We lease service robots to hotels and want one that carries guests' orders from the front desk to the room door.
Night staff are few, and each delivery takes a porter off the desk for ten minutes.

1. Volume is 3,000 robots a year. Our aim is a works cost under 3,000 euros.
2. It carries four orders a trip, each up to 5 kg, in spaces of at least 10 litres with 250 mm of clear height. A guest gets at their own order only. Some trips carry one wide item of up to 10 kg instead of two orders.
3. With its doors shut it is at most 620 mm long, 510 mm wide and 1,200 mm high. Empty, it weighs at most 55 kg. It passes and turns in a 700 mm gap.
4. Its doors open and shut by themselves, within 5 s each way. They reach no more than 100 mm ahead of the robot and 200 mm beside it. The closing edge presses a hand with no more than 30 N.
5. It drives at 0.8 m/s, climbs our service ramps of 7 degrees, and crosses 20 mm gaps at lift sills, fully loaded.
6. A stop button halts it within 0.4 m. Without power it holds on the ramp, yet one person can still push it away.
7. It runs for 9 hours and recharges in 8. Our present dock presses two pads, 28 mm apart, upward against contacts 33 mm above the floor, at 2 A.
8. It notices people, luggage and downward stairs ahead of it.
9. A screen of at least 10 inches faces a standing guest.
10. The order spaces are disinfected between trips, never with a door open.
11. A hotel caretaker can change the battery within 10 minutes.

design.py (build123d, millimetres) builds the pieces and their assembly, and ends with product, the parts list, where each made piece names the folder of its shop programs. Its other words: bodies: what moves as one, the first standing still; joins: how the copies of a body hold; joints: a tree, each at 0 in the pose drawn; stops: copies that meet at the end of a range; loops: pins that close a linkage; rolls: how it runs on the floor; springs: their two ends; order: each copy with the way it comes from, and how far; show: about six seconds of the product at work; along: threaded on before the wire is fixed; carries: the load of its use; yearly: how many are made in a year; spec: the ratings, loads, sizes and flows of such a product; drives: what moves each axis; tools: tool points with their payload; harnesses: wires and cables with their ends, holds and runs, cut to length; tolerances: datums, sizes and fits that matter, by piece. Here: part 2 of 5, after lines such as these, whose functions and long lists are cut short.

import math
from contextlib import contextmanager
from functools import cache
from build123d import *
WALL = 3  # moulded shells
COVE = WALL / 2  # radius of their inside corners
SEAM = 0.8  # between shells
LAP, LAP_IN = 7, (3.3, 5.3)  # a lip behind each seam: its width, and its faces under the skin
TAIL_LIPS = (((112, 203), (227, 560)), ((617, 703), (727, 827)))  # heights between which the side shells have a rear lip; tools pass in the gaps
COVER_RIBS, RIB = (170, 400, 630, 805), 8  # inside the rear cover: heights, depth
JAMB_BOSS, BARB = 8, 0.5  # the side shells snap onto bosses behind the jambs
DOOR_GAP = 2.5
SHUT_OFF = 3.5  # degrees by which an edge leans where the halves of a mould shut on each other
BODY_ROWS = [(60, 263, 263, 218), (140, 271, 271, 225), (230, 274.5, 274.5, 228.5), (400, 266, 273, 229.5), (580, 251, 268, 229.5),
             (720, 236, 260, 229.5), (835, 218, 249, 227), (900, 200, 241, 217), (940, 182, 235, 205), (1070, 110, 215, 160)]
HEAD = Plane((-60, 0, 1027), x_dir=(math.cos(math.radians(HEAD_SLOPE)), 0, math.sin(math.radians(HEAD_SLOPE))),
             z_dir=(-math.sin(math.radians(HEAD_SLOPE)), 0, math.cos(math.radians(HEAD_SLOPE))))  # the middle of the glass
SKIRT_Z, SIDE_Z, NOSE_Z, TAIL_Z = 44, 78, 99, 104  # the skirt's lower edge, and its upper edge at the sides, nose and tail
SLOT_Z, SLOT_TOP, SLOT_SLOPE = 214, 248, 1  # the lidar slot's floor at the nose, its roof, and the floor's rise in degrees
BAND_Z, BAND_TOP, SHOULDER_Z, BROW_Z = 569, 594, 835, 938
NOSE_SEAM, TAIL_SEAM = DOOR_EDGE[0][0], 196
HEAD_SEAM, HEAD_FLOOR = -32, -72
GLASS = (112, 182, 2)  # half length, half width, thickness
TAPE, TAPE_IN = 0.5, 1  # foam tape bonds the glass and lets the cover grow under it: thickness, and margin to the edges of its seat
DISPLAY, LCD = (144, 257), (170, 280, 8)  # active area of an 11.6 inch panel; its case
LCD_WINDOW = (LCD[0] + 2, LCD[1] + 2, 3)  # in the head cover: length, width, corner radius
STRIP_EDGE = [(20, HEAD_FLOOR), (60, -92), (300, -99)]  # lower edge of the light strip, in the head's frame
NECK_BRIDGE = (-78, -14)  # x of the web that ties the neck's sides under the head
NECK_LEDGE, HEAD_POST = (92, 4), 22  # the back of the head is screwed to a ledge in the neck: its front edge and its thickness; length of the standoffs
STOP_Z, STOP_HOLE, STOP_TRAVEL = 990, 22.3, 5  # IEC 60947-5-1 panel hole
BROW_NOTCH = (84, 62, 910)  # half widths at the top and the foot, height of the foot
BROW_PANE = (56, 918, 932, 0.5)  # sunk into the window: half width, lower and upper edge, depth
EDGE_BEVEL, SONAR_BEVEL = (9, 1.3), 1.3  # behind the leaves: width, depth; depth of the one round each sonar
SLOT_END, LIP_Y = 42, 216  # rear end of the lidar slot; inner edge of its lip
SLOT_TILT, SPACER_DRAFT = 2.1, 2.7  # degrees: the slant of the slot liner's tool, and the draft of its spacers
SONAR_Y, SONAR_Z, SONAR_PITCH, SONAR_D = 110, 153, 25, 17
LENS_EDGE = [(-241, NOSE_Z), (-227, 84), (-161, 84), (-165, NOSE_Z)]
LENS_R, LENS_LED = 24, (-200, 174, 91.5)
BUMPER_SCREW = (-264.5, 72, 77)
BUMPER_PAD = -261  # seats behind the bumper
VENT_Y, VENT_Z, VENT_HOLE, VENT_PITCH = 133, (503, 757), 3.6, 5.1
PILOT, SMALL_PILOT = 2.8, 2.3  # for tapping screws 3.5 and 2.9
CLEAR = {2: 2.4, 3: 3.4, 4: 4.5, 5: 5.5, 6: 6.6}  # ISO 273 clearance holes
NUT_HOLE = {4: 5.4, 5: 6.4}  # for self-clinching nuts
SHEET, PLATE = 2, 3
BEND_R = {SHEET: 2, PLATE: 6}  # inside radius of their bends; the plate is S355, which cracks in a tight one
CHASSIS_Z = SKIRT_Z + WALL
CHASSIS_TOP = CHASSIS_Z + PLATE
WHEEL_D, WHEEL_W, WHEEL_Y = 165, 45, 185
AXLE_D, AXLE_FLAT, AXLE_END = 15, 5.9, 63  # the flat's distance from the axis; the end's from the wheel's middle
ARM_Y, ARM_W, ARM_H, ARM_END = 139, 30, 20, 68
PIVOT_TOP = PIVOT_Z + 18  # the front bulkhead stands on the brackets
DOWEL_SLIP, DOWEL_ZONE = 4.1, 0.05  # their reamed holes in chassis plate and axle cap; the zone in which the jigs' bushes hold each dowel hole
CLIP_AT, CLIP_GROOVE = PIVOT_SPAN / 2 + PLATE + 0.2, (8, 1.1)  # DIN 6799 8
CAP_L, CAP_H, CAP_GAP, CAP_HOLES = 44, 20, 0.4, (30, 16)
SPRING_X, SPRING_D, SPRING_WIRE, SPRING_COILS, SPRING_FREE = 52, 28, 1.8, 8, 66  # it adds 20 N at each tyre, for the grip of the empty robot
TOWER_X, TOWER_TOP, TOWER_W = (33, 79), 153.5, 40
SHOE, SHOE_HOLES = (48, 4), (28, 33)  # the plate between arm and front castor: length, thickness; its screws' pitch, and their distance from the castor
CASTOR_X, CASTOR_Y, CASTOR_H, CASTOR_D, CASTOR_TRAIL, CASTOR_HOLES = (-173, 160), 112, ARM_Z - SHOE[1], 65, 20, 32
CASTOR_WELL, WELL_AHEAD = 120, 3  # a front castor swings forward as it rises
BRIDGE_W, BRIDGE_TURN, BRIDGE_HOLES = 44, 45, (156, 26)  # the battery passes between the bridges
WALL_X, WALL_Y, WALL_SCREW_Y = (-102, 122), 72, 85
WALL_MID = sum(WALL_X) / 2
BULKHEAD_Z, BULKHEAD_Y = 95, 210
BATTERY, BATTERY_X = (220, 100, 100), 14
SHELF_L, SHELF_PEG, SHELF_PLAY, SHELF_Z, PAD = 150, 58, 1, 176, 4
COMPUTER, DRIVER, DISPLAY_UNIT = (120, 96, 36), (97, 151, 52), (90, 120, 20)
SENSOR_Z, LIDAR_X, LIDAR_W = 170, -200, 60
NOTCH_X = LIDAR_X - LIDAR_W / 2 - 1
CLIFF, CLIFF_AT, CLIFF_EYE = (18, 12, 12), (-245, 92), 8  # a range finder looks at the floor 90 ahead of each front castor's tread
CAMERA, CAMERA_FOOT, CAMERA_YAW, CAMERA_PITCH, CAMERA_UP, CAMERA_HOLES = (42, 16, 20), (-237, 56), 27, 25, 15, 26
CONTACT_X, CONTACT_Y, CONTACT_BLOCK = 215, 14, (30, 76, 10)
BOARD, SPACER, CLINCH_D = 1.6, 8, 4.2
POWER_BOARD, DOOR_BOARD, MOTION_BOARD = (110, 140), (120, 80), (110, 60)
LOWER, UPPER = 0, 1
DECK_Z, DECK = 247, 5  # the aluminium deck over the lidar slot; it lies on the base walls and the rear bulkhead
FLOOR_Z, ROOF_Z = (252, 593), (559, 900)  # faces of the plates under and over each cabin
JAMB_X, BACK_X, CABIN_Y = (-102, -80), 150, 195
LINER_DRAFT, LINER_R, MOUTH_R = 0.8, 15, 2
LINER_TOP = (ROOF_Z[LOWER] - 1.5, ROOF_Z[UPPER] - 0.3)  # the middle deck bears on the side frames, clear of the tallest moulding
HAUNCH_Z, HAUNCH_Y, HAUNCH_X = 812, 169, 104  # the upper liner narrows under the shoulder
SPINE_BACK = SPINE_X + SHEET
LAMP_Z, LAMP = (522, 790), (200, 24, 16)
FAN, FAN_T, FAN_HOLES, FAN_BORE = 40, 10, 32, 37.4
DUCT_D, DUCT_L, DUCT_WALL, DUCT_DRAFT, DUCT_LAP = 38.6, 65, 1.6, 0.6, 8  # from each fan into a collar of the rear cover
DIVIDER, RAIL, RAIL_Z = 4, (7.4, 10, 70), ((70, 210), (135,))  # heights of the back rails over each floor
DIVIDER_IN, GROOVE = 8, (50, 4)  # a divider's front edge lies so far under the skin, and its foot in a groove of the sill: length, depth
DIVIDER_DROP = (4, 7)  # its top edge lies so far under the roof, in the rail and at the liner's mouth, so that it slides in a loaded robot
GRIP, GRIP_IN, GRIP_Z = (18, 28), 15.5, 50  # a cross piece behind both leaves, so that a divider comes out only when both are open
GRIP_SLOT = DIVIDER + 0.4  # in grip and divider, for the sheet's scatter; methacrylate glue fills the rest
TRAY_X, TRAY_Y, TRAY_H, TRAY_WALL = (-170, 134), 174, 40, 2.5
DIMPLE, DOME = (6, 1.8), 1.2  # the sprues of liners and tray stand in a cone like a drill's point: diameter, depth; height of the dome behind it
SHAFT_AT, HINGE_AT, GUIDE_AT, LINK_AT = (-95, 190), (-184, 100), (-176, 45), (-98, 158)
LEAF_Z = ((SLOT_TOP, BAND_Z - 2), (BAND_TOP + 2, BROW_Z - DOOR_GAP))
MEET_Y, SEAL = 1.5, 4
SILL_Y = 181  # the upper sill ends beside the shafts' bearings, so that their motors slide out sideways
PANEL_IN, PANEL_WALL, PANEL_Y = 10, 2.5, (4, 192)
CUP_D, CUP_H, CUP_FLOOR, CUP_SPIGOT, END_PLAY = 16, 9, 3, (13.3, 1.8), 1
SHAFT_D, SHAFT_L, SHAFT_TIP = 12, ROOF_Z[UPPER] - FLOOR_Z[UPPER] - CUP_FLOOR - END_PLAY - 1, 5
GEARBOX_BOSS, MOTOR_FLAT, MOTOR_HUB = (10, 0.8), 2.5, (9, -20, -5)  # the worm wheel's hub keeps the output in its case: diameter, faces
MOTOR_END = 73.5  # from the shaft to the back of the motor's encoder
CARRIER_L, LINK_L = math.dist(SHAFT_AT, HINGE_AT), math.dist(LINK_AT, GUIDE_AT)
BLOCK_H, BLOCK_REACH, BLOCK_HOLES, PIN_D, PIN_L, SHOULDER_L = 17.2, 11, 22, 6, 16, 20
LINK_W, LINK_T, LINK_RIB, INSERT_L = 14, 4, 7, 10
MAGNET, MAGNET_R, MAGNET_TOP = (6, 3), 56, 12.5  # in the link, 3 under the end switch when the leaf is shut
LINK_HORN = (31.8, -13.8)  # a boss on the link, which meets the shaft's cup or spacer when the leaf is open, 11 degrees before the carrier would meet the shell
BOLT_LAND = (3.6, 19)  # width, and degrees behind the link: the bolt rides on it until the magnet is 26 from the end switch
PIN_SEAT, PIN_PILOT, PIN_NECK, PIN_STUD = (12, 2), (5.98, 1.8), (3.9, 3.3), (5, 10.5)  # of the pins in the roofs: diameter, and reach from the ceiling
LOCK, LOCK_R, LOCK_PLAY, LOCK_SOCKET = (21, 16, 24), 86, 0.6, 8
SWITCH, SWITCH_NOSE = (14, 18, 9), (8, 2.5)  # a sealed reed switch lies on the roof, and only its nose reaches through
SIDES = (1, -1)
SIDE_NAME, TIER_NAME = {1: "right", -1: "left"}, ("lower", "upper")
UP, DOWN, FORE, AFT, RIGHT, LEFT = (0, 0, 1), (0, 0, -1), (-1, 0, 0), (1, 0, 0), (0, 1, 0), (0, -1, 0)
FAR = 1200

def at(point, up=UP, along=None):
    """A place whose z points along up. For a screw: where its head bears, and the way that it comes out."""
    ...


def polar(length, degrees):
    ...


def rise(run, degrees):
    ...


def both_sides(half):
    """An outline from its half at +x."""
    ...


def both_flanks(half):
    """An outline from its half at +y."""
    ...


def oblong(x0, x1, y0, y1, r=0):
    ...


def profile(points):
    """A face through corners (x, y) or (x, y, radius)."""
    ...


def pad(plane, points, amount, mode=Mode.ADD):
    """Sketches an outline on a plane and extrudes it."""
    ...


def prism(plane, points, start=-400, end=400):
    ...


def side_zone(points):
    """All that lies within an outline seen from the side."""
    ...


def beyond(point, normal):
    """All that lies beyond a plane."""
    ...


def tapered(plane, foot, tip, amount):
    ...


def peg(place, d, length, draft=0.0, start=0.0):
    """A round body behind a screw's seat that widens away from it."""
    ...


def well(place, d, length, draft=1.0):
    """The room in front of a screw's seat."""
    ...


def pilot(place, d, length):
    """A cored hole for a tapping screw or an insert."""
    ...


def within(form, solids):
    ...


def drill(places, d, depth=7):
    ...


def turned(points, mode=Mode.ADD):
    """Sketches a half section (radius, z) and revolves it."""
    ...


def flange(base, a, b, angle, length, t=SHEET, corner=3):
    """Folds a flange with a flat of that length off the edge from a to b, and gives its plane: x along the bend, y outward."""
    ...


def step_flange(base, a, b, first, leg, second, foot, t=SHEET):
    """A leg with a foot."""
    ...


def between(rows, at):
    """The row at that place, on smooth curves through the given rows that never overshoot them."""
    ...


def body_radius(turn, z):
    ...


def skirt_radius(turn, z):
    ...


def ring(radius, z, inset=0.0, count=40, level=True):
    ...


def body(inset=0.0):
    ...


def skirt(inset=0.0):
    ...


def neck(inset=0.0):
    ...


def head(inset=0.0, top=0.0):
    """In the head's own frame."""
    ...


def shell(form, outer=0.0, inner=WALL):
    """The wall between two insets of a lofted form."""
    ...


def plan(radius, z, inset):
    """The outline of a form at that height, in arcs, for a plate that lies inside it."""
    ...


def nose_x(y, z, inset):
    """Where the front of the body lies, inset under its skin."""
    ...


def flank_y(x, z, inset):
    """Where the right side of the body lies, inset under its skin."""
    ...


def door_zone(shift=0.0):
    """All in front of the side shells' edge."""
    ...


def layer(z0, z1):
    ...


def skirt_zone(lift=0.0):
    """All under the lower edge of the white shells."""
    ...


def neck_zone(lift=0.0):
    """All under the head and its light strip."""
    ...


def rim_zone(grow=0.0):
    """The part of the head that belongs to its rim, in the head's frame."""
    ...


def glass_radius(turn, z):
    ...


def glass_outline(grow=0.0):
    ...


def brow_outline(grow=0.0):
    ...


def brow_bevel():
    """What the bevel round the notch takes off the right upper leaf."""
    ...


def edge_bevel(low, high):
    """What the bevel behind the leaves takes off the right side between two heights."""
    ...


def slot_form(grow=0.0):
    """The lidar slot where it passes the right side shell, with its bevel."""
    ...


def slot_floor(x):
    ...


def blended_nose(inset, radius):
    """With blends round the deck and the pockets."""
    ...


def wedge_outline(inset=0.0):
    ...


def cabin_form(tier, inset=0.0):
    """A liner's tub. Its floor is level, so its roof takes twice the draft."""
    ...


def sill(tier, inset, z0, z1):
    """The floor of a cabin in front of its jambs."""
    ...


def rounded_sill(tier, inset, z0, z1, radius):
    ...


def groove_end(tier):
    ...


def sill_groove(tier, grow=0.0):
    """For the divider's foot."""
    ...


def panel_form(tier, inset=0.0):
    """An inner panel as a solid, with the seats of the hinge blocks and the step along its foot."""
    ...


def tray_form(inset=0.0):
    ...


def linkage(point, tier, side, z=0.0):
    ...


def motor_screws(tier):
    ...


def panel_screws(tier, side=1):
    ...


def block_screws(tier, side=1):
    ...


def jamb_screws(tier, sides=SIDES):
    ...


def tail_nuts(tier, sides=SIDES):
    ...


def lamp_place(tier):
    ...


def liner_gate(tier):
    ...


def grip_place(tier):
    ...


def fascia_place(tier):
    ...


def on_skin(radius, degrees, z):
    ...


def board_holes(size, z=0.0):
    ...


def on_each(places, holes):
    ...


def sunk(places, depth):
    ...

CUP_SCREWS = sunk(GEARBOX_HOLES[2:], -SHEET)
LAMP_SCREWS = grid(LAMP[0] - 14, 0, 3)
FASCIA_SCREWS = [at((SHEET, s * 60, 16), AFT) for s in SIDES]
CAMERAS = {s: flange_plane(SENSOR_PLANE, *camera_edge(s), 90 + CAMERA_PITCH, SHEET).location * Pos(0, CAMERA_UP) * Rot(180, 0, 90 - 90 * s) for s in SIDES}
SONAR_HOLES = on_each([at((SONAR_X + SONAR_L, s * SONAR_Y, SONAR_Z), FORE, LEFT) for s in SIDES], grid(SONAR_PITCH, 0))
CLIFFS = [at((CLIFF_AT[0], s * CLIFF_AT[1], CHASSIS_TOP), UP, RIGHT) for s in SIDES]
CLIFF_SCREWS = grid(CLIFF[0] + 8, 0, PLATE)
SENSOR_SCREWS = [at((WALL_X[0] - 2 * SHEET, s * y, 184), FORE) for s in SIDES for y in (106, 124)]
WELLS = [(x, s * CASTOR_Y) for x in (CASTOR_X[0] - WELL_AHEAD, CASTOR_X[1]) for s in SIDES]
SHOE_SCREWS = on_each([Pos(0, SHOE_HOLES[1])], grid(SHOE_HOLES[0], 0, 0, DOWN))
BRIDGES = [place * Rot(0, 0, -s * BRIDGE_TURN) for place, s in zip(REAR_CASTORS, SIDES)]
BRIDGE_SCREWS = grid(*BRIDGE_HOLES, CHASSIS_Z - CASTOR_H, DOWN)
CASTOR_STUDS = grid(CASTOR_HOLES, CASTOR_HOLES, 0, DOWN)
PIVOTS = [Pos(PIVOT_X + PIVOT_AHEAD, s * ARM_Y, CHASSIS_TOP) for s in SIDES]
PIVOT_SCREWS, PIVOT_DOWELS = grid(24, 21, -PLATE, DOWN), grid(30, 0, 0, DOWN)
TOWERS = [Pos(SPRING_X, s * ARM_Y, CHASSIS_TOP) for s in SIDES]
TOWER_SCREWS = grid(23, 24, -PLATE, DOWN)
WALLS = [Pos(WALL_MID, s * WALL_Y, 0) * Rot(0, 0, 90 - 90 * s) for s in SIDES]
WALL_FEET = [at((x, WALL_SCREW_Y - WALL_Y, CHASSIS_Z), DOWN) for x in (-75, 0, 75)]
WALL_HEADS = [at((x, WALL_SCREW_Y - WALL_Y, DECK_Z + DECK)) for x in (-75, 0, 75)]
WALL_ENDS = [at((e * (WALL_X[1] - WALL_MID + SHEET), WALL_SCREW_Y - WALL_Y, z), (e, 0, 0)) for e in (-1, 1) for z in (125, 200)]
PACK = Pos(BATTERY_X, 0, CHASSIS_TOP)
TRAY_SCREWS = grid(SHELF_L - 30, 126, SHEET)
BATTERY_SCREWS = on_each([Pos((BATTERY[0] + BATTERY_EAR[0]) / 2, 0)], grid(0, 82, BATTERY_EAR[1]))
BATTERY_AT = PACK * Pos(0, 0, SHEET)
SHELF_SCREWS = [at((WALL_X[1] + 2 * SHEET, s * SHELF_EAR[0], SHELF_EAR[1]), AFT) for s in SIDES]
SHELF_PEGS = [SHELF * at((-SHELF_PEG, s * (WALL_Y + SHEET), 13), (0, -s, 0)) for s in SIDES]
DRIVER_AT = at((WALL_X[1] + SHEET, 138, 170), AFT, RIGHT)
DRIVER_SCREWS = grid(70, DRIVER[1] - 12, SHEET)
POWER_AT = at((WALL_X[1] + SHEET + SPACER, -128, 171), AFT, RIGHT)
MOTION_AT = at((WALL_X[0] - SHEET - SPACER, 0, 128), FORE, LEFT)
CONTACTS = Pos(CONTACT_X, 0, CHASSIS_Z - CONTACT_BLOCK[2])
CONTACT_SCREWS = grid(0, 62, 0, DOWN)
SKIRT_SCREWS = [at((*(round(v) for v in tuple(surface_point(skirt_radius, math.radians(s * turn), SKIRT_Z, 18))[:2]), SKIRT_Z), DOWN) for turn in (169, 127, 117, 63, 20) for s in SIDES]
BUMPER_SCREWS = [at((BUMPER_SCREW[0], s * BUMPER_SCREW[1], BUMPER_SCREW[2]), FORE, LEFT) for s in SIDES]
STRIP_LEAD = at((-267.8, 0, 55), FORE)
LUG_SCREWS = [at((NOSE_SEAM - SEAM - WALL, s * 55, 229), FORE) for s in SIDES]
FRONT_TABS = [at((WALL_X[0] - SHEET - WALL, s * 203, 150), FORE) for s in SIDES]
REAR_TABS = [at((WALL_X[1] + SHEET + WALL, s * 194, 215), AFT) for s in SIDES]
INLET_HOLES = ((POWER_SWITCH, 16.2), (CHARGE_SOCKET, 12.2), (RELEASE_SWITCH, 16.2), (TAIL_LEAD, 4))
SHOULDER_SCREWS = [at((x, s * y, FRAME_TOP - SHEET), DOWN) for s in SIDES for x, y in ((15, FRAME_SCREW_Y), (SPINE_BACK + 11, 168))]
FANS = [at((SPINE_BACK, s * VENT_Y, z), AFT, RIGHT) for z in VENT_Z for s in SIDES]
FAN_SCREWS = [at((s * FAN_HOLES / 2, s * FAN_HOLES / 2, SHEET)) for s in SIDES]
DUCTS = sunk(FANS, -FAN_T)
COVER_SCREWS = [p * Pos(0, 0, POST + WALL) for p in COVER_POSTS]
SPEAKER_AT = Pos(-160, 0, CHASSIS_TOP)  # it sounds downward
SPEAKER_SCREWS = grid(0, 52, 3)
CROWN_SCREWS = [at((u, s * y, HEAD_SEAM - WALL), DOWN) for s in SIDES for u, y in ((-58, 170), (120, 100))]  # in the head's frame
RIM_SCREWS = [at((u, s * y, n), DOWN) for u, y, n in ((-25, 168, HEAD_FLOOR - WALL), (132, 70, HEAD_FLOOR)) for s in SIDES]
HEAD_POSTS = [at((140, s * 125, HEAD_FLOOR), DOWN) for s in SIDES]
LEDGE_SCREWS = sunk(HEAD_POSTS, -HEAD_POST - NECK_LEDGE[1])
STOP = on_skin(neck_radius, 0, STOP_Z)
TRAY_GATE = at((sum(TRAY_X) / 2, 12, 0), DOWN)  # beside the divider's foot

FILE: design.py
# mounts for cable ties, by the plate that they stick to; the bundle runs along their x
MOUNTS = {
    "Chassis plate-1": {"charge": at((244, -52, CHASSIS_TOP), UP, RIGHT), "bumper": at((-192, -12, CHASSIS_TOP), UP, FORE),
                        "left hub": at((-80, -104, CHASSIS_TOP), UP, FORE), "crossing": at((-124, 0, CHASSIS_TOP), UP, RIGHT),
                        **{f"{SIDE_NAME[s]} cliff": at((-200, s * 40, CHASSIS_TOP), UP, AFT) for s in SIDES}},
    "Base wall-1": {name: at((x, WALL_Y, z), LEFT, AFT) for name, x, z in (("right hub", 100, 110), ("wall front", -62, 72), ("wall rear", 88, 84))},
    "Rear bulkhead-1": {"driver": at((WALL_X[1] + SHEET, 24, 232), AFT, RIGHT)},
    "Bumper-1": {"bumper wall": on_skin(skirt_radius, 180, 86) * at((0, 0, -WALL), DOWN, LEFT)},
    "Sensor bracket-1": {f"{SIDE_NAME[s]} camera": at((-174, s * 80, SENSOR_Z + SHEET), UP, polar(1, -s * 30)) for s in SIDES},
    "Spine-1": {**{f"trunk {k}": at((SPINE_BACK, -80, z), AFT, UP) for k, z in enumerate((295, 380, 475, 620, 765))},
                **{f"spine {name}": at((SPINE_BACK, y, z), AFT, UP) for name, y, z in (("low", 45, 540), ("middle", -15, 620), ("right", 72, 800))}},
    "Middle deck-1": {**{name: at((x, y, ROOF_Z[LOWER] + SHEET), UP, FORE) for name, x, y in (("waist right", 100, 45), ("waist left", 100, -45), ("waist front", -35, 35), ("waist middle", -35, 0))},
                      **{f"lower {SIDE_NAME[s]}": at((-140, s * 45, ROOF_Z[LOWER] + SHEET), UP, (0, s, 0)) for s in SIDES}},
    "Top deck-1": {**{f"top {name}": at((x, y, ROOF_Z[UPPER] + SHEET), UP, way) for name, x, y, way in (("rear", 80, 100, FORE), ("right", -25, 100, FORE), ("middle", -56, 0, LEFT))},
                   **{f"upper {SIDE_NAME[s]}": at((-82, s * 76, ROOF_Z[UPPER] + SHEET), UP, FORE) for s in SIDES}},
}


# sockets of the bought units, in their own frames: plug, middle of the mouth, way out, way along the pins
MOUTHS = {"XT60": (16, 8.6, 16), "XT30": (10.6, 5.6, 12), "MR30": (12.1, 5.9, 12), "JST PH 6": (14.2, 4.9, 9), "JST PH 5": (12.2, 4.9, 9), "JST PH 4": (10.2, 4.9, 9),
          "JST PH 3": (8.2, 4.9, 9), "JST PH 2": (6.2, 4.9, 9), "JST XH 2": (7.7, 6.1, 10), "JST XH 4": (12.7, 6.1, 10), "USB-C": (9, 3.4, 13), "JST GH 4": (6.6, 4.6, 6), "JST GH 6": (9.1, 4.6, 6)}
PORTS = {
    "Battery": {"power": ("XT60", (BATTERY[0] / 2, -20, 36), AFT, RIGHT), "data": ("JST PH 3", (BATTERY[0] / 2, -20, 62), AFT, RIGHT)},
    "Navigation computer": {"right camera": ("USB-C", (-COMPUTER[0] / 2, 34, 17), FORE, RIGHT), "left camera": ("USB-C", (-COMPUTER[0] / 2, -34, 17), FORE, RIGHT),
                            "lidar": ("USB-C", (-COMPUTER[0] / 2, 12, 17), FORE, RIGHT), "motion": ("JST XH 4", (-COMPUTER[0] / 2, -12, 17), FORE, RIGHT),
                            "bus": ("JST XH 4", (COMPUTER[0] / 2, -20, 17), AFT, RIGHT), "network": ("JST GH 4", (COMPUTER[0] / 2, 20, 17), AFT, RIGHT),
                            "speaker": ("JST PH 2", (-COMPUTER[0] / 2, 23, 7), FORE, RIGHT)},
    "Motor driver": {"power": ("XT30", (-DRIVER[0] / 2, 10, 36), FORE, RIGHT), "bus": ("JST PH 5", (-DRIVER[0] / 2, 42, 36), FORE, RIGHT),
                     **{f"{side} {use}": (plug, (x, y, DRIVER[2]), UP, AFT) for side, y in (("right", -15), ("left", -48))
                        for use, plug, x in (("phases", "MR30", -36), ("halls", "JST PH 6", -18), ("encoder", "JST PH 4", -2), ("brake", "JST PH 2", 11))}},
    "Display computer": {"power": ("JST XH 2", (DISPLAY_UNIT[0] / 2, -20, 10), AFT, RIGHT), "network": ("JST GH 4", (DISPLAY_UNIT[0] / 2, 20, 10), AFT, RIGHT),
                         "light": ("JST PH 3", (DISPLAY_UNIT[0] / 2, 45, 10), AFT, RIGHT), "camera": ("USB-C", (-DISPLAY_UNIT[0] / 2, -40, 10), FORE, RIGHT),
                         "screen": ("USB-C", (0, 0, DISPLAY_UNIT[2]), UP, RIGHT)},
    "Lidar base": {"data": ("USB-C", (LIDAR_W / 2, 12, 20), AFT, RIGHT)},
    "Cliff sensor": {"data": ("JST PH 3", (0, 0, CLIFF[2]), UP, AFT)},
    "Door motor": {"drive": ("JST PH 6", (-MOTOR_END, 0, -12.5), FORE, UP)},
    "Door lock": {"bolt": ("JST GH 6", (-3, LOCK[1] / 2 + LOCK_SOCKET, 17), RIGHT, AFT)},
    "End switch": {"contacts": ("JST GH 4", (0, SWITCH[1] / 2, 5), RIGHT, AFT)},
}


# ---------------------------------------------------------------- moulded shells
def mirrored(piece):
    with BuildPart() as left:
        add(piece)
        mirror(about=Plane.XZ, mode=Mode.REPLACE)
    return left.part


def gate_dimple(place, wall):
    """Sinks a sprue's vestige under a face that seats. A dome on the other side keeps the wall even."""
    across, depth = DIMPLE
    add(well(place * Pos(0, 0, -wall - DOME), across - 2, DOME + 0.1, 60))
    add(Solid.make_cone(across, 0, 2 * depth, Plane(place * at((0, 0, depth), DOWN))), mode=Mode.SUBTRACT)


def skirt_flange():
    """The ledge on which the chassis plate lies, with an ear at each screw."""
    with BuildSketch(Plane.XY.offset(SKIRT_Z - 1)) as ledge:
        add(plan(skirt_radius, SKIRT_Z, 1.5))
        add(plan(skirt_radius, SKIRT_Z, 15), mode=Mode.SUBTRACT)
        with Locations(*[(p.position.X, p.position.Y) for p in SKIRT_SCREWS]):
            Circle(9)
            Circle(CLEAR[4] / 2, mode=Mode.SUBTRACT)
        RectangleRounded(WHEEL_D, 2 * WHEEL_Y + WHEEL_W + 8, 3, mode=Mode.SUBTRACT)
        with Locations(*WELLS):
            Circle(CASTOR_WELL / 2, mode=Mode.SUBTRACT)
        with Locations(*[(p.position.X, p.position.Y) for p in CLIFFS]):
            Circle(CLIFF_EYE / 2 + 2, mode=Mode.SUBTRACT)
        with Locations(*[(p.position.X, p.position.Y) for p in on_each(CLIFFS, CLIFF_SCREWS)]):
            Circle(2.5, mode=Mode.SUBTRACT)
    extrude(ledge.sketch, WALL + 1, dir=UP)
    fillet(edges().filter_by(GeomType.BSPLINE).filter_by_position(Axis.Z, CHASSIS_Z - 0.1, CHASSIS_Z + 0.1), COVE)


def bumper_cores():
    return [well(p, 9, 40, 0).fuse(peg(p, 3.8, 5)) for p in BUMPER_SCREWS] + [peg(STRIP_LEAD, 4, 40, start=-35)]


def lens_outline():
    return [LENS_EDGE[0], (*LENS_EDGE[1], LENS_R), *LENS_EDGE[2:]]


def bumper_zone(lift=0.0):
    top = [(-400, NOSE_Z), *lens_outline()[:3], (LENS_EDGE[2][0] + 1.6, SIDE_Z), (0, SIDE_Z)]
    return side_zone([(-400, 0), *((x, z + lift, *r) for x, z, *r in top), (0, 0)])


def make_bumper():
    with BuildPart() as bumper:
        add(shell(skirt))
        skirt_flange()
        for y in (-BUMPER_SCREW[1], BUMPER_SCREW[1]):  # seats for the tabs of the base cover
            add(within(skirt(1.5), [tapered(Plane.XY.offset(SKIRT_Z + 1), oblong(-280, BUMPER_PAD + 0.28, y - 7, y + 7), oblong(-280, BUMPER_PAD - 0.1, y - 5, y + 5), 39)]))
        add(bumper_cores(), mode=Mode.SUBTRACT)
        add(bumper_zone(), mode=Mode.INTERSECT)
        add(side_zone(oblong(-400, NOSE_SEAM - SEAM, SKIRT_Z, 200)), mode=Mode.INTERSECT)
    return bumper.part


def make_skirt(drilled=True):
    with BuildPart() as rear:
        add(shell(skirt))
        skirt_flange()
        add(skirt_zone(), mode=Mode.INTERSECT)
        add(side_zone(oblong(NOSE_SEAM, 400, SKIRT_Z, 200)), mode=Mode.INTERSECT)
        for place, d in INLET_HOLES if drilled else ():
            drill([place], d, 4)
    return rear.part


def lamp_core():
    return pilot(at(LENS_LED, LEFT) * Pos(0, 0, 50), 6.15, 58.5)


@cache
def make_right_corner_lens():
    with BuildPart() as lens:
        add(shell(skirt))
        add(prism(Plane.XZ, lens_outline(), -300, 0), mode=Mode.INTERSECT)
        socket = [(LENS_LED[0] + u, *rest) for u, *rest in both_sides([(4.4, LENS_EDGE[1][1]), (4.1, LENS_LED[2] + 4.2, 3.5)])]
        add(within(skirt(1.5), [prism(Plane.XZ, socket, -300, -LENS_LED[1])]))  # for the lamp
        add(lamp_core(), mode=Mode.SUBTRACT)
    return lens.part


def make_left_corner_lens():
    return mirrored(make_right_corner_lens())


def notch_y(x):
    """Half width of the notch for the lidar. It widens toward the tail."""
    return LIDAR_W / 2 + 0.7 + rise(x - NOTCH_X, SHUT_OFF)


def lidar_notch(grow=0.0):
    return both_flanks([(NOTCH_X - grow, notch_y(NOTCH_X) + grow, 2 + grow), (NOSE_SEAM, notch_y(NOSE_SEAM) + grow)])


def slot_outline(inset=0.0):
    """The slot's floor, with a tongue that fills the notch behind the lidar."""
    half = [*((x, notch_y(x) - 1) for x in (LIDAR_X + LIDAR_W / 2 + 1, NOSE_SEAM)), (NOSE_SEAM, LIP_Y - 3.5), (SLOT_END + 3, LIP_Y - 0.5)]
    return both_flanks([(x + inset, y - inset) for x, y in half])


def make_base_cover():
    with BuildPart() as cover:
        add(blended_nose(0.0, WALL))
        add(blended_nose(WALL, COVE), mode=Mode.SUBTRACT)
        for y in (-BUMPER_SCREW[1], BUMPER_SCREW[1]):  # roots of the tabs
            add(within(body(1.5), [prism(Plane.YZ, oblong(y - 8, y + 8, NOSE_Z, NOSE_Z + 3.6), -280, BUMPER_PAD + WALL)]))
        add([beyond((NOSE_SEAM - SEAM, 0, 0), AFT), skirt_zone(SEAM)], mode=Mode.SUBTRACT)
        pad(Plane.XY.offset(SLOT_Z - 6), lidar_notch(), 12, Mode.SUBTRACT)  # the lidar stands through the deck
        for side in SIDES:
            window = (CAMERAS[side] * Pos(0, 0, CAMERA[2] + 2)).position
            with BuildSketch(Plane.YZ.offset(window.X)):
                with Locations((window.Y, window.Z)):
                    SlotOverall(31, 11.5)
            extrude(amount=14, both=True, mode=Mode.SUBTRACT)
        add([well(p, SONAR_D - 1, 50, 1) for p in SONAR_HOLES], mode=Mode.SUBTRACT)
        for _, y, z in (p.position for p in SONAR_HOLES):
            mouth = on_skin(body_radius, math.degrees(math.atan2(y, nose_x(y, z, 0))), z)
            add(well(mouth * Pos(0, 0, -SONAR_BEVEL), SONAR_D - 1.5, 2 * SONAR_BEVEL, 60), mode=Mode.SUBTRACT)
        for lug, tab in zip(LUG_SCREWS, BUMPER_SCREWS):
            y, z = lug.position.Y, lug.position.Z
            pad(Plane.YZ.offset(lug.position.X), [(y - 9, SLOT_Z + 1), (y + 9, SLOT_Z + 1), (y + 8, z + 8, 6), (y - 8, z + 8, 6)], WALL)
            y, z = tab.position.Y, tab.position.Z
            pad(Plane.YZ.offset(BUMPER_PAD), [(y - 7, z - 7, 5), (y + 7, z - 7, 5), (y + 7, NOSE_Z + 2), (y - 7, NOSE_Z + 2)], WALL)  # tab behind the bumper
            add(well(tab * Pos(0, 0, -16), 7, 10))
        drill(LUG_SCREWS, CLEAR[4], 4)
        add([pilot(p, PILOT, 17) for p in BUMPER_SCREWS], mode=Mode.SUBTRACT)
    return cover.part


def make_slot_liner():
    front = NOSE_SEAM - SEAM
    with BuildPart() as liner:
        add(side_zone([(-200, slot_floor(-200)), (150, slot_floor(150)), (150, 200), (-200, 200)]))
        pad(Plane.XY.offset(200), wedge_outline(), DECK_Z - 200.5)
        fillet([e for face in liner.faces() for root in face.inner_wires() for e in root.edges()], COVE)
        add(prism(Plane.XY, slot_outline()) + prism(Plane.XY, wedge_outline()), mode=Mode.INTERSECT)
        pad(Plane.XY.offset(190), wedge_outline(WALL), 70, Mode.SUBTRACT)
        add(side_zone([(-200, slot_floor(-200) - WALL), (SLOT_END + 2, slot_floor(SLOT_END + 2) - WALL), (SLOT_END + 2, 300), (-200, 300)]), mode=Mode.INTERSECT)
        add([well(at((WALL_X[0] - SHEET, p.position.Y, p.position.Z), FORE), 10, WALL_X[0] - SHEET - front - 1, SPACER_DRAFT) for p in LUG_SCREWS])  # spacers to the bulkhead
        add([peg(p, CLEAR[4], 30, SPACER_DRAFT, WALL) for p in LUG_SCREWS], mode=Mode.SUBTRACT)
    return liner.part


def shell_tabs(screws, snap=False):
    """Forked tabs that reach in from a side shell. They slide under the frame's screws and nuts, or snap onto the bosses behind a jamb."""
    r = JAMB_BOSS / 2
    barbed = [(16, 1.3, 1.2), (r + 0.1, 1.6), (1.7, r), (-0.8, r), (-2.2, r - BARB), (-5, r + 0.8), (-5, r + 2.4, 0.5), (45, r + 5)]
    fork = both_flanks(barbed if snap else [(2.3, 2.2, 2), (-7, 2.5, 1), (-7, 9, 3), (45, 13)])
    blade = both_sides([(WALL / 2 - 0.15 * snap + rise(u - 5, 0.55), u) for u in (-10, 50)])
    for place in screws:
        add(within(body(1.5), [Pos((place * Pos(0, 0, -WALL / 2)).position) * (prism(Plane.YZ, fork) & prism(Plane.XY, blade)).solid()]))


def lip_outlines(tier):
    """The lips of a side shell, on which its neighbours lie, seen from the side."""
    waist = oblong(JAMB_X[UPPER] + 10, TAIL_SEAM - 4, BAND_Z - SEAM - 2, BAND_Z - SEAM + LAP)
    return [*(oblong(TAIL_SEAM - 2, TAIL_SEAM + LAP, *run) for run in TAIL_LIPS[tier]), *([] if tier else [waist])]


def shell_lips(tier):
    top = (BAND_Z, SHOULDER_Z)[tier] - SEAM
    rebate = (prism(Plane.XZ, [(-200, top), (TAIL_SEAM, top), (TAIL_SEAM, 70), (300, 70), (300, 900), (-200, 900)], -300, -100) - body(LAP_IN[0])).solid()
    for outline in lip_outlines(tier):
        add((shell(body, 1.5, LAP_IN[1]) & prism(Plane.XZ, outline, -290, -110)).solid() - rebate)


@cache
def make_right_lower_shell():
    with BuildPart() as side:
        add(shell(body))
        add(prism(Plane.XZ, oblong(-200, TAIL_SEAM, 70, BAND_Z - SEAM), -300, -100), mode=Mode.INTERSECT)
        add(within(body(1.5), [slot_form(WALL)]))  # lip of the lidar slot
        add(slot_form(), mode=Mode.SUBTRACT)
        add([door_zone(), edge_bevel(SLOT_TOP - 12, BAND_Z)], mode=Mode.SUBTRACT)
        add(skirt_zone(SEAM), mode=Mode.SUBTRACT)
        fillet(side.edges().sort_by_distance((0, flank_y(0, SLOT_Z, WALL), SLOT_Z))[0], COVE)  # root of that lip
        shell_lips(LOWER)
        shell_tabs([*tail_nuts(LOWER, [1]), FRONT_TABS[0], REAR_TABS[0]])
        shell_tabs(sunk(jamb_screws(LOWER, [1]), WALL), snap=True)
    return side.part


def make_left_lower_shell():
    return mirrored(make_right_lower_shell())


@cache
def make_right_upper_shell():
    with BuildPart() as side:
        add(shell(body))
        add(prism(Plane.XZ, oblong(-200, TAIL_SEAM, BAND_Z, SHOULDER_Z - SEAM), -300, -100), mode=Mode.INTERSECT)
        add([door_zone(), edge_bevel(BAND_Z - 2, SHOULDER_Z + 2)], mode=Mode.SUBTRACT)
        shell_lips(UPPER)
        shell_tabs(tail_nuts(UPPER, [1]))
        shell_tabs(sunk(jamb_screws(UPPER, [1]), WALL), snap=True)
    return side.part


def make_left_upper_shell():
    return mirrored(make_right_upper_shell())


def make_rear_cover():
    with BuildPart() as cover:
        add(shell(body))
        add(side_zone(oblong(TAIL_SEAM + SEAM, 400, 70, SHOULDER_Z - SEAM)), mode=Mode.INTERSECT)
        add(Pos(-6, 0) * skirt_zone(SEAM), mode=Mode.SUBTRACT)  # clear of the skirt's rise as it slides on
        waist = Pos(TAIL_SEAM, 0, BAND_Z - SEAM / 2) * side_zone(both_flanks([(0, SEAM / 2), (80, SEAM / 2 + rise(80, 0.55))]))
        add(waist - body(0.6), mode=Mode.SUBTRACT)  # the waist seam runs on round the back
        add(within(body(1.5), [well(p * Pos(0, 0, -WALL), 13, 60) for p in COVER_SCREWS]))  # cups of the sunk screws
        add([well(p, 9, 60) for p in COVER_SCREWS], mode=Mode.SUBTRACT)
        drill(COVER_SCREWS, CLEAR[4], 4)
        bore = DUCT_D - 2 * rise(DUCT_L - DUCT_LAP, DUCT_DRAFT)
        for mouth in sunk(DUCTS, DUCT_LAP - DUCT_L):  # collars of the fan ducts
            add(within(body(1.5), [well(mouth, bore + 2.6, 50, DUCT_DRAFT) - well(mouth, bore, 50, -DUCT_DRAFT)]))
        for z in COVER_RIBS:
            crown = round(body_radius(0, z))
            add(within(shell(body, 1.5, WALL + RIB), [Pos(crown, 0, z) * side_zone(both_flanks([(-34, 0.65), (0, 1)]))]))
        with BuildSketch(Plane.YZ.offset(TAIL_SEAM + 20)):  # an outlet behind each compartment's fan
            with Locations(*[(p.position.Y, p.position.Z) for p in FANS]):
                for k in range(4):
                    with PolarLocations(k * VENT_PITCH, max(6 * k, 1)):
                        Circle(VENT_HOLE / 2)
        extrude(amount=70, mode=Mode.SUBTRACT)
    return cover.part


def shoulder_lip():
    """It hangs behind the top edges of the side shells and the rear cover."""
    def wall(inset, lean):
        return Solid.make_loft([Pos(0, 0, z) * ring(body_radius, SHOULDER_Z, inset + rise(z, lean)) for z in (-LAP - 1, 24)], ruled=True)
    return ((wall(LAP_IN[0] + 0.3, -1) - wall(LAP_IN[1], 1)) & side_zone([(52, SHOULDER_Z - LAP), (400, SHOULDER_Z - LAP), (400, SHOULDER_Z + 22), (46, SHOULDER_Z + 22)])).solid()


def make_shoulder(drilled=True):
    with BuildPart() as shoulder:
        add(shell(neck))
        bridge = (HEAD * layer(HEAD_FLOOR - WALL, HEAD_FLOOR + 2) & side_zone(oblong(*NECK_BRIDGE, 0, FAR))).solid()
        ledge = (HEAD * layer(LEDGE_SCREWS[0].position.Z, HEAD_FLOOR - 15) & side_zone(oblong(NECK_LEDGE[0], 200, 0, FAR))).solid()
        add(within(neck(1.5), [bridge, ledge]))
        add(neck_zone(), mode=Mode.INTERSECT)
        add(door_zone(), mode=Mode.SUBTRACT)
        add(layer(0, SHOULDER_Z), mode=Mode.SUBTRACT)
        bevel = edge_bevel(SHOULDER_Z - 2, BROW_Z + 6)
        add([bevel, bevel.mirror(Plane.XZ)], mode=Mode.SUBTRACT)
        undersides = shoulder.faces().filter_by(HEAD).filter_by(lambda face: face.normal_at().Z < 0)
        fillet(undersides.edges().filter_by(GeomType.BSPLINE), COVE)
        add([well(HEAD.location * p, 9, 1.5, 45) for p in sunk(HEAD_POSTS, -HEAD_POST)])  # seats of the head's standoffs
        add(within(neck(1.5), [shoulder_lip()]))
        for place in SHOULDER_SCREWS:  # hollow posts that stand on the frame, for heat-set inserts M5
            add([peg(place, 10.5, 6, 0.55, SHEET), *within(neck(1.5), [peg(place, 10.5, 90, 0.55, SHEET)])])
            add(within(neck(2.8), [pilot(place, 6.14, 70)]), mode=Mode.SUBTRACT)
        if drilled:
            drill([STOP], STOP_HOLE, 5)
            drill(on_each([HEAD.location], RIM_SCREWS[:2]), 4, 4)
            drill(on_each([HEAD.location], LEDGE_SCREWS), CLEAR[4], 5)
    return shoulder.part


def make_light_strip():
    with BuildPart() as strip:  # in the head's frame
        add(HEAD.location.inverse() * shell(neck, -1.0, 2.0))
        add(side_zone([*STRIP_EDGE, (STRIP_EDGE[-1][0], HEAD_FLOOR)]), mode=Mode.INTERSECT)
        add(side_zone([(0, -100), (STRIP_EDGE[0][0] + 6, -100), (STRIP_EDGE[0][0] + 6, HEAD_FLOOR - 1), (226, HEAD_FLOOR + 1), (0, 0)]), mode=Mode.SUBTRACT)
    return strip.part


def coved(room):
    """A room with the corners under its roof rounded."""
    with BuildPart() as form:
        add(room)
        fillet(form.faces().sort_by(Axis.Z)[-1].edges(), COVE)
    return form.part.solid()


def make_head_cover():
    with BuildPart() as cover:
        add(head())
        add(coved(head(WALL, -GLASS[2] - WALL)), mode=Mode.SUBTRACT)
        add(rim_zone(0.5), mode=Mode.SUBTRACT)
        add(HEAD.location.inverse() * layer(800, BROW_Z), mode=Mode.SUBTRACT)
        add(within(head(1.5, -3.5), [peg(p, 7, 35, 1, WALL) for p in CROWN_SCREWS]))
        add([pilot(p, PILOT, -HEAD_SEAM - GLASS[2] + 0.5) for p in CROWN_SCREWS], mode=Mode.SUBTRACT)
        with BuildSketch():  # rebate of the glass
            add(glass_outline(SEAM))
        extrude(amount=GLASS[2] + TAPE, both=True, mode=Mode.SUBTRACT)
        with BuildSketch():
            RectangleRounded(*LCD_WINDOW)
        extrude(amount=-LCD[2], mode=Mode.SUBTRACT)
    return cover.part


def make_screen_tape():
    length, width, corner = LCD_WINDOW
    with BuildPart() as tape:
        with BuildSketch():
            add(plan(glass_radius, 0, TAPE_IN))
            RectangleRounded(length + 2 * TAPE_IN, width + 2 * TAPE_IN, corner + TAPE_IN, mode=Mode.SUBTRACT)
        extrude(amount=TAPE)
    return tape.part


def make_head_rim():
    with BuildPart() as rim:
        add(head())
        add(coved((head(WALL, -GLASS[2] - WALL) & layer(-100, HEAD_SEAM - WALL)).solid()), mode=Mode.SUBTRACT)
        add(rim_zone(), mode=Mode.INTERSECT)
        add(layer(-100, HEAD_FLOOR + 0.4), mode=Mode.SUBTRACT)
        pad(Plane.XY.offset(HEAD_SEAM + 1), both_flanks([(-120, 156), (102, 156, 75)]), -WALL - 2, Mode.SUBTRACT)
        add([well(at((p.position.X, p.position.Y, HEAD_FLOOR + PLATE)), 7, HEAD_SEAM - HEAD_FLOOR - PLATE - 1) for p in RIM_SCREWS])
        for place in RIM_SCREWS:  # cored from both ends
            add([pilot(place, PILOT + 0.15, 22), peg(Pos(place.position.X, place.position.Y, HEAD_SEAM), 4, 22, -1)], mode=Mode.SUBTRACT)
        drill(CROWN_SCREWS, 3.8, 4)
    return rim.part


def fascia_bosses(tier, inset):
    screws = on_each([fascia_place(tier)], FASCIA_SCREWS)
    add(within(body(inset + 1.5), [peg(p, 7, 50, 1, SHEET) for p in screws]))
    add(within(body(inset + 2.5), [pilot(p, PILOT, 50) for p in screws]), mode=Mode.SUBTRACT)


def make_waist_band():
    with BuildPart() as band:
        add(shell(body))
        add(side_zone([(-300, BAND_Z), (-200, BAND_Z), (-100, BAND_Z + 1), (-100, BAND_TOP - 1), (-200, BAND_TOP), (-300, BAND_TOP)]), mode=Mode.INTERSECT)  # draft on its ends
        add(door_zone(-SEAM), mode=Mode.INTERSECT)
        fascia_bosses(LOWER, 0)
    return band.part


def make_header():
    with BuildPart() as header:
        add(shell(body, 5.0, 8.0))
        add(layer(ROOF_Z[UPPER] - 0.5, BROW_Z - SEAM), mode=Mode.INTERSECT)
        add(door_zone(-SEAM), mode=Mode.INTERSECT)
        fascia_bosses(UPPER, 5)
        with BuildSketch(Plane.YZ.offset(-165)):
            add(profile(both_sides([(CAMERA[0] / 2 + 8, BROW_NOTCH[2] + 3, 5), (CAMERA[0] / 2 + 8, BROW_Z + 5)])))  # for the camera, behind the window
            with Locations((0, (BROW_NOTCH[2] + BROW_Z) / 2)), GridLocations(190, 0, 2, 1), GridLocations(6, 6, 2, 3):  # air holes
                Circle(1.25)
            with Locations(*[(s * y, BROW_NOTCH[2] - 4) for s in SIDES for y in (25, 48)]):
                Circle(2)
        extrude(amount=-45, mode=Mode.SUBTRACT)
    return header.part


def make_brow_window():
    half, low, high, depth = BROW_PANE
    with BuildPart() as window:
        add(shell(body, 1.9, 4.9))
        add(prism(Plane.YZ, brow_outline(-1.5), -300, -100), mode=Mode.INTERSECT)
        add(prism(Plane.YZ, oblong(-half, half, low, high, 2), -300, -100) - body(1.9 + depth), mode=Mode.SUBTRACT)
    return window.part

@cache
def leaf(tier):
    with BuildPart() as skin:
        add(shell(body))
        add(prism(Plane.YZ, oblong(MEET_Y, 300, *LEAF_Z[tier]), -300, 0), mode=Mode.INTERSECT)
        add(door_zone(-DOOR_GAP), mode=Mode.INTERSECT)
        if tier:
            add(prism(Plane.YZ, brow_outline(0.5), -300, -100), mode=Mode.SUBTRACT)
            add(brow_bevel(), mode=Mode.SUBTRACT)
        add(within(body(1.5), [peg(p, 6, 20, 1, WALL) for p in panel_screws(tier)]))
        add([pilot(p, SMALL_PILOT, 10.2) for p in panel_screws(tier)], mode=Mode.SUBTRACT)
    return skin.part


@cache
def inner_panel(tier):
    with BuildPart() as panel:
        add(panel_form(tier))
        add(body(WALL + 0.6), mode=Mode.INTERSECT)
        add(panel_form(tier, PANEL_WALL), mode=Mode.SUBTRACT)
        for place in panel_screws(tier):  # flat seats for the screws and the leaf's bosses
            add(peg(place, 10, WALL))
            add([well(place, 7, 5, 3), peg(place, 7, 5, 3, WALL)], mode=Mode.SUBTRACT)
        add([well(p * Pos(0, 0, -10.5), 6, 6) for p in block_screws(tier)])
        add([pilot(p, SMALL_PILOT, 11) for p in block_screws(tier)], mode=Mode.SUBTRACT)
        drill(panel_screws(tier), 3.2, 4)
    return panel.part


def edge_seal(tier):
    z0, z1 = LEAF_Z[tier][0], BROW_NOTCH[2] - 1 if tier else LEAF_Z[tier][1]

    def edge(a, b, inset, arcs=4):
        points = [(inset - between(BODY_ROWS, z)[0], z) for z in (a + (b - a) * k / (2 * arcs) for k in range(2 * arcs + 1))]
        return [Edge.make_three_point_arc(*points[k:k + 3]) for k in range(0, 2 * arcs, 2)]
    runs = [edge(z0, z1, 0.4), edge(z1, z0, 6.4)]
    with BuildPart() as seal:
        with BuildSketch(Plane.XZ):
            add(Face(Wire([e for run, following in zip(runs, [*runs[1:], runs[0]]) for e in (*run, Edge.make_line(run[-1] @ 1, following[0] @ 0))])))
        extrude(amount=SEAL / 2, both=True)
    return seal.part


def make_right_lower_leaf():
    return leaf(LOWER)


def make_left_lower_leaf():
    return mirrored(leaf(LOWER))


def make_right_lower_panel():
    return inner_panel(LOWER)


def make_left_lower_panel():
    return mirrored(inner_panel(LOWER))


def make_lower_seal():
    return edge_seal(LOWER)


def make_right_upper_leaf():
    return leaf(UPPER)


def make_left_upper_leaf():
    return mirrored(leaf(UPPER))


def make_right_upper_panel():
    return inner_panel(UPPER)


def make_left_upper_panel():
    return mirrored(inner_panel(UPPER))


def make_upper_seal():
    return edge_seal(UPPER)


def sill_holes(tier):
    """For the lower shafts, and for the key to the two screws of each upper motor that the sill covers."""
    points = [p.position for p in motor_screws(UPPER) if abs(p.position.Y) < SILL_Y] if tier else [linkage(SHAFT_AT, LOWER, s) for s in SIDES]
    return [(Vector(p.X, p.Y, FLOOR_Z[tier] + PAD + WALL), 3 if tier else CUP_D + 1) for p in points]


def liner(tier, drilled=True):
    floor = FLOOR_Z[tier] + PAD
    with BuildPart() as tub:
        pad(Plane.YZ.offset(JAMB_X[tier]), oblong(-250, 250, floor - 10, ROOF_Z[tier] + 10), WALL)  # jambs
        add(cabin_form(tier))
        add(cabin_form(tier, WALL), mode=Mode.SUBTRACT)
        for k, radius in enumerate((MOUTH_R, COVE)):
            fillet(tub.faces().filter_by(Axis.X).sort_by(Axis.X)[k].inner_wires()[0].edges(), radius)
        add(layer(floor, LINER_TOP[tier]), mode=Mode.INTERSECT)
        add(body(5.0), mode=Mode.INTERSECT)
        add(rounded_sill(tier, 0, FLOOR_Z[tier], floor + WALL, WALL))
        add(rounded_sill(tier, WALL, FLOOR_Z[tier] - 1, floor, COVE), mode=Mode.SUBTRACT)
        add(within(sill(tier, 1.5, FLOOR_Z[tier], floor + 1), [sill_groove(tier, 2.4)]))
        add(sill_groove(tier), mode=Mode.SUBTRACT)
        with BuildSketch(Plane.YZ.offset(BACK_X - 1)):
            with Locations(*[(s * VENT_Y, VENT_Z[tier]) for s in SIDES]), GridLocations(0, 6, 1, 5):  # grilles of the fans
                SlotOverall(26, 3)
            with Locations((0, LAMP_Z[tier])):
                Circle(8.5)
        extrude(amount=WALL + 2, mode=Mode.SUBTRACT)
        add([peg(p, JAMB_BOSS, WALL + 1, start=WALL - 1) for p in jamb_screws(tier)])  # they stand on the side frames
        gate_dimple(liner_gate(tier), WALL)
        drill(jamb_screws(tier), CLEAR[4])
        drill(on_each([lamp_place(tier)], LAMP_SCREWS), CLEAR[4])
        for point, d in sill_holes(tier) if drilled else ():
            drill([Pos(point)], d, 4)
    return tub.part


def make_lower_liner():
    return liner(LOWER)


def make_upper_liner():
    return liner(UPPER)


def make_fan_duct():
    r, tip = DUCT_D / 2, DUCT_D / 2 - rise(DUCT_L, DUCT_DRAFT)
    with BuildPart() as duct:  # soft, so that it finds its collar and seals in it
        pad(Plane.XY, oblong(-FAN / 2, FAN / 2, -FAN / 2, FAN / 2, 3), SHEET)
        turned([(0, 0), (r, 0), (tip, DUCT_L - 2), (tip - 0.8, DUCT_L), (0, DUCT_L)])
        add(well(Pos(0, 0), DUCT_D - 2 * DUCT_WALL, DUCT_L, -DUCT_DRAFT), mode=Mode.SUBTRACT)
        drill(FAN_SCREWS, CLEAR[3])
    return duct.part


def make_tray():
    with BuildPart() as tray:
        add(tray_form())
        add(tray_form(TRAY_WALL), mode=Mode.SUBTRACT)
        gate_dimple(TRAY_GATE, TRAY_WALL)
    return tray.part


def divider(tier):
    """It slides into the rails and the sill's groove. The upper one stands in the tray, over its walls."""
    floor, roof, grip = FLOOR_Z[tier] + PAD + WALL, ROOF_Z[tier], grip_place(tier).position
    back, under_lamp, heel, foot = BACK_X - 2, LAMP_Z[tier] - LAMP[1] / 2 - 2, groove_end(tier) - 1, floor - GROOVE[1] + 0.5
    bottom, top = [(heel, floor), (back, floor, 15)], [(back - LAMP[2], roof - 13, 4)]
    if tier:
        (a, b), rim, inside = TRAY_X, floor + TRAY_H + 1, floor + TRAY_WALL
        bottom = [(heel, floor + 0.5), (a - 1, floor + 0.5, 2), (a - 1, rim, 1), (a + 4, rim, 1), (a + 7, inside, 9), (b - 7, inside, 9), (b - 4, rim, 1), (back, rim, 2)]
        top = [(back - LAMP[2], HAUNCH_Z + 33, 4), (HAUNCH_X, roof - 12, 10)]
    in_rail, at_mouth = (roof - drop for drop in DIVIDER_DROP)
    front = [(nose_x(0, z, DIVIDER_IN), z, 2 * (k in (0, 4))) for k in range(5) for z in [in_rail + (foot - in_rail) * k / 4]]
    with BuildPart() as sheet:
        face = Plane.XZ.offset(-DIVIDER / 2)
        pad(face, [(heel, foot, 2), *bottom, (back, under_lamp, 2), (back - LAMP[2], under_lamp, 3), *top, (JAMB_X[tier] - 4, at_mouth), (JAMB_X[tier] - 14, in_rail), *front], DIVIDER)
        pad(face, oblong(grip.X - GRIP_IN, grip.X + GRIP[0] / 2, grip.Z, grip.Z + GRIP_SLOT), DIVIDER, Mode.SUBTRACT)
    return sheet.part


def make_divider():
    return divider(LOWER)


def make_upper_divider():
    return divider(UPPER)


def make_divider_grip():
    (length, width), slot = GRIP, GRIP_SLOT / 2
    with BuildPart() as grip:  # halved into the divider's front edge
        pad(Plane.XY, both_flanks([(0, width / 2, 2), (length, width / 2, 5), (length, slot, 0.5), (length / 2, slot)]), DIVIDER)
    return grip.part


def rail_outline():
    half, wall = RAIL[0] / 2, 1.5
    return both_sides([(half, 0), (half, RAIL[1]), (half - wall + 0.5, RAIL[1]), (half - wall, RAIL[1] - 2), (half - wall, wall)])


def make_divider_rail():
    with BuildPart() as rail:
        pad(Plane.XY.offset(-RAIL[2] / 2), rail_outline(), RAIL[2])
    return rail.part


@cache
def make_right_guide_link():
    upright, (land, behind_link), half = (Align.CENTER, Align.CENTER, Align.MIN), BOLT_LAND, LINK_W / 2
    track = LOCK_R + 0.6
    heel, horn = polar(track, behind_link), Vector(LINK_HORN)
    with BuildPart() as link:
        with BuildSketch():
            with Locations((LINK_L / 2, 0)):
                SlotCenterToCenter(LINK_L, LINK_W)
        extrude(amount=LINK_RIB, taper=1)
        with BuildSketch():  # the bolt's land
            add(profile([(track - land / 2, half - 2), (track + land / 2, half - 2), (heel.X + land / 2, heel.Y, 1), (heel.X - land / 2, heel.Y, 1)]))
        extrude(amount=LINK_RIB, taper=1)
        with BuildSketch():  # the web of the open stop
            add(profile([(horn.X - 24, 0), (horn.X - 2, horn.Y - 6, 5), (horn.X + 6, horn.Y - 6, 5), (horn.X + 34, 0)]))
        extrude(amount=LINK_T, taper=1)
        with BuildSketch(Plane.XY.offset(LINK_T)):  # this leaves a rib along each edge, and one across under the bolt
            add([profile(oblong(a, b, 2.6 - half, half - 2.6)) for a, b in ((2, track - land / 2), (track + land / 2, LINK_L - 2))])
        extrude(amount=LINK_RIB, taper=-2, mode=Mode.SUBTRACT)
        Cone(6, 5.7, PIN_L - PIN_SEAT[1] - 0.3, align=upright)
        with Locations((LINK_L, 0)):
            Cone(6, 5.8, INSERT_L, align=upright)
        with Locations((MAGNET_R, 0), horn):
            Cone(5, 4.8, MAGNET_TOP, align=upright)
        add([well(Pos(0, 0), PIN_D + 0.15, PIN_L, 0.5), well(Pos(MAGNET_R, 0), 4, PIN_L), well(Pos(horn), 4, PIN_L, 0.55)], mode=Mode.SUBTRACT)
        add(well(Pos(MAGNET_R, 0, MAGNET_TOP - MAGNET[1]), MAGNET[0] + 0.1, PIN_L), mode=Mode.SUBTRACT)
        add(well(Pos(LINK_L, 0), 5.92, INSERT_L, 0.52), mode=Mode.SUBTRACT)  # the catalogue's hole of 6 for a heat-set insert M5
    return link.part


def make_left_guide_link():
    return mirrored(make_right_guide_link())


def make_shaft_cup(bored=True):
    """A radial and thrust bearing. It is centred on the gearbox's boss and lies on the plate, under two of the motor's screws."""
    x, y, _ = CUP_SCREWS[1].position
    r, (spigot, deep) = CUP_D / 2, CUP_SPIGOT
    with BuildPart() as cup:
        pad(Plane.XY, both_flanks([(-4, 5), (x - 2, y + 3.6, 3), (x + 3.6, y + 3.6, 3)]), SHEET)
        turned([(0, -deep), (spigot / 2 - 0.3, -deep), (spigot / 2, 0.3 - deep), (spigot / 2, 0), (r + 0.06, 0), (r - 0.03, CUP_H), (0, CUP_H)])
        bore = SHAFT_D / 2 - (0 if bored else 0.2)
        turned([(0, -deep), (GEARBOX_BOSS[0] / 2 + 0.05, -deep), (GEARBOX_BOSS[0] / 2 + 0.05, -0.5), (3.4, -0.5), (3.4, CUP_FLOOR), (bore - (0 if bored else 0.06), CUP_FLOOR),
                (bore, CUP_H - 0.6 + bore - SHAFT_D / 2), (SHAFT_D / 2 + 0.6, CUP_H), (0, CUP_H)], Mode.SUBTRACT)
        drill(CUP_SCREWS, CLEAR[3], SHEET)
    return cup.part


# ---------------------------------------------------------------- cut and folded sheet
def make_chassis_plate():
    with BuildPart() as plate:
        with BuildSketch(Plane.XY.offset(CHASSIS_Z)):
            add(plan(skirt_radius, CHASSIS_Z, 6))
            with Locations(*WELLS):
                Circle(CASTOR_WELL / 2, mode=Mode.SUBTRACT)
            with GridLocations(0, 2 * WHEEL_Y + 48, 1, 2):
                RectangleRounded(WHEEL_D + 5, 100, 6, mode=Mode.SUBTRACT)
            with GridLocations(0, 2 * WHEEL_Y, 1, 2):  # reach to the axle clamps
                RectangleRounded(CAP_L + 2, 2 * AXLE_END, 5, mode=Mode.SUBTRACT)
            with Locations((CONTACT_X, 0)):
                RectangleRounded(20, 48, 5, mode=Mode.SUBTRACT)
            with Locations((SPEAKER_AT.position.X, 0)), GridLocations(0, 8, 1, 3):
                RectangleRounded(22, 5, 2, mode=Mode.SUBTRACT)
        extrude(amount=PLATE, dir=UP)
        drill(on_each(BRIDGES, BRIDGE_SCREWS), CLEAR[5])
        drill([*SKIRT_SCREWS, *on_each([PACK], TRAY_SCREWS), *on_each([BATTERY_AT], BATTERY_SCREWS), *on_each([CONTACTS], CONTACT_SCREWS)], NUT_HOLE[4], 14)
        drill([*on_each(PIVOTS, PIVOT_SCREWS), *on_each(TOWERS, TOWER_SCREWS)], CLEAR[5])
        drill(on_each(PIVOTS, PIVOT_DOWELS), DOWEL_SLIP)  # H7
        drill(on_each(WALLS, WALL_FEET), CLEAR[4])
        drill(TOWERS, 8)
        drill(CLIFFS, CLIFF_EYE)
        drill([*on_each([SPEAKER_AT], SPEAKER_SCREWS), *on_each(CLIFFS, CLIFF_SCREWS)], 3)
    return plate.part


def make_castor_bridge():
    x, y = CASTOR_WELL / 2 - BEND_R[PLATE], BRIDGE_W / 2
    with BuildPart() as bridge:
        pad(Plane.XY, oblong(-x, x, -y, y), PLATE)
        for s in SIDES:
            step_flange(Plane.XY, (s * x, -s * y), (s * x, s * y), -90, CASTOR_H - CHASSIS_TOP - PLATE - 2 * BEND_R[PLATE], 90, 17, PLATE)
        drill(CASTOR_STUDS, 4)
        drill(BRIDGE_SCREWS, 5.8)
    return bridge.part


def make_castor_shoe():
    half = SHOE[0] / 2
    with BuildPart() as shoe:
        pad(Plane.XY, oblong(-half, half, -half, ARM_Y + ARM_W / 2 - CASTOR_Y, 4), SHOE[1])
        drill(CASTOR_STUDS, 4)
        drill(SHOE_SCREWS, CLEAR[6])
    return shoe.part


def make_spring_tower():
    front, back, y = TOWER_X[0] - SPRING_X, TOWER_X[1] - SPRING_X - BEND_R[PLATE], TOWER_W / 2
    with BuildPart() as tower:
        pad(Plane.XY, [(front, -y, 3), (back, -y), (back, y), (front, y, 3)], PLATE)
        step_flange(Plane.XY, (back, -y), (back, y), 90, TOWER_TOP - CHASSIS_TOP - PLATE - 2 * BEND_R[PLATE], 90, back + SPRING_D / 2, PLATE)
        drill(TOWER_SCREWS, NUT_HOLE[5])
        drill([Pos(0, 0, 0)], 6)  # its thread only locates the rubber stop, which is pressed onto the foot
        drill([Pos(0, 0, TOWER_TOP - CHASSIS_TOP)], CLEAR[5])
    return tower.part


def make_base_wall():
    web, x = Plane.XZ.offset(-SHEET), WALL_X[1] - WALL_MID - 2 * SHEET
    low, high, foot = CHASSIS_TOP + 2 * SHEET, DECK_Z - 2 * SHEET, 85
    with BuildPart() as wall:
        pad(web, both_sides([(foot, low), (x, BULKHEAD_Z), (x, high - 10), (foot, high)]), SHEET)
        for half, z0, z1 in ((57, 70, 130), (48, 150, 225)):
            pad(web, oblong(-half, half, z0, z1, 18), SHEET, Mode.SUBTRACT)
        for a, b in (((-foot, low), (foot, low)), ((x, BULKHEAD_Z), (x, high - 10)), ((foot, high), (-foot, high)), ((-x, high - 10), (-x, BULKHEAD_Z))):
            flange(web, a, b, -90, 16)
        drill([*WALL_FEET, *WALL_HEADS, *WALL_ENDS], NUT_HOLE[4], 8)
        drill([side.inverse() * place for side, place in zip(WALLS, SHELF_PEGS)], CLINCH_D)  # one piece serves both sides
    return wall.part


def make_front_bulkhead():
    face = Plane.YZ.offset(WALL_X[0] - SHEET)
    with BuildPart() as bulkhead:
        inner, outer = (ARM_Y + s * (CLIP_AT + 2) for s in (-1, 1))
        saddle = [(inner, BULKHEAD_Z, 4), (inner, PIVOT_TOP, 1), (outer, PIVOT_TOP, 1), (outer, BULKHEAD_Z, 4)]  # it passes the body's weight straight into the pivot bracket
        pad(face, both_sides([*saddle, (BULKHEAD_Y, BULKHEAD_Z, 5), (BULKHEAD_Y, SLOT_Z - 4, 5), (92, SLOT_Z - 4, 2), (92, DECK_Z - 7, 5)]), SHEET)
        pad(face, oblong(-66, 66, 176, 216, 10), SHEET, Mode.SUBTRACT)  # for the sensors' cables
        for s in SIDES:
            pad(face, oblong(s * 162 - 22, s * 162 + 22, 138, 192, 10), SHEET, Mode.SUBTRACT)
        drill(on_each(WALLS, WALL_ENDS), CLEAR[4])
        drill([*SENSOR_SCREWS, *FRONT_TABS, *LUG_SCREWS], NUT_HOLE[4], 32)
        drill(on_each([MOTION_AT], board_holes(MOTION_BOARD, -SPACER)), CLINCH_D)
    return bulkhead.part


def make_rear_bulkhead():
    low, bridge = BULKHEAD_Z - 2, CASTOR_H + PLATE
    gate = [(WALL_Y + 1, 222, 10), (WALL_Y + 1, 160), (WALL_Y - 2, 150), (WALL_Y - 2, low, 4)]  # the battery comes out through it, under the shelf
    toe = [(134, low, 2), (138, bridge, 2), (152, bridge, 2), (156, low, 2)]  # it props the castor bridge
    with BuildPart() as bulkhead:
        pad(Plane.YZ.offset(WALL_X[1]), both_sides([*gate, *toe, (BULKHEAD_Y - 9, low, 5), (BULKHEAD_Y - 9, DECK_Z, 5)]), SHEET)
        drill(on_each(WALLS, WALL_ENDS), CLEAR[4])
        drill([*REAR_TABS, *SHELF_SCREWS, *on_each([DRIVER_AT], DRIVER_SCREWS)], NUT_HOLE[4])
        drill(on_each([POWER_AT], board_holes(POWER_BOARD, -SPACER)), CLINCH_D)
    return bulkhead.part
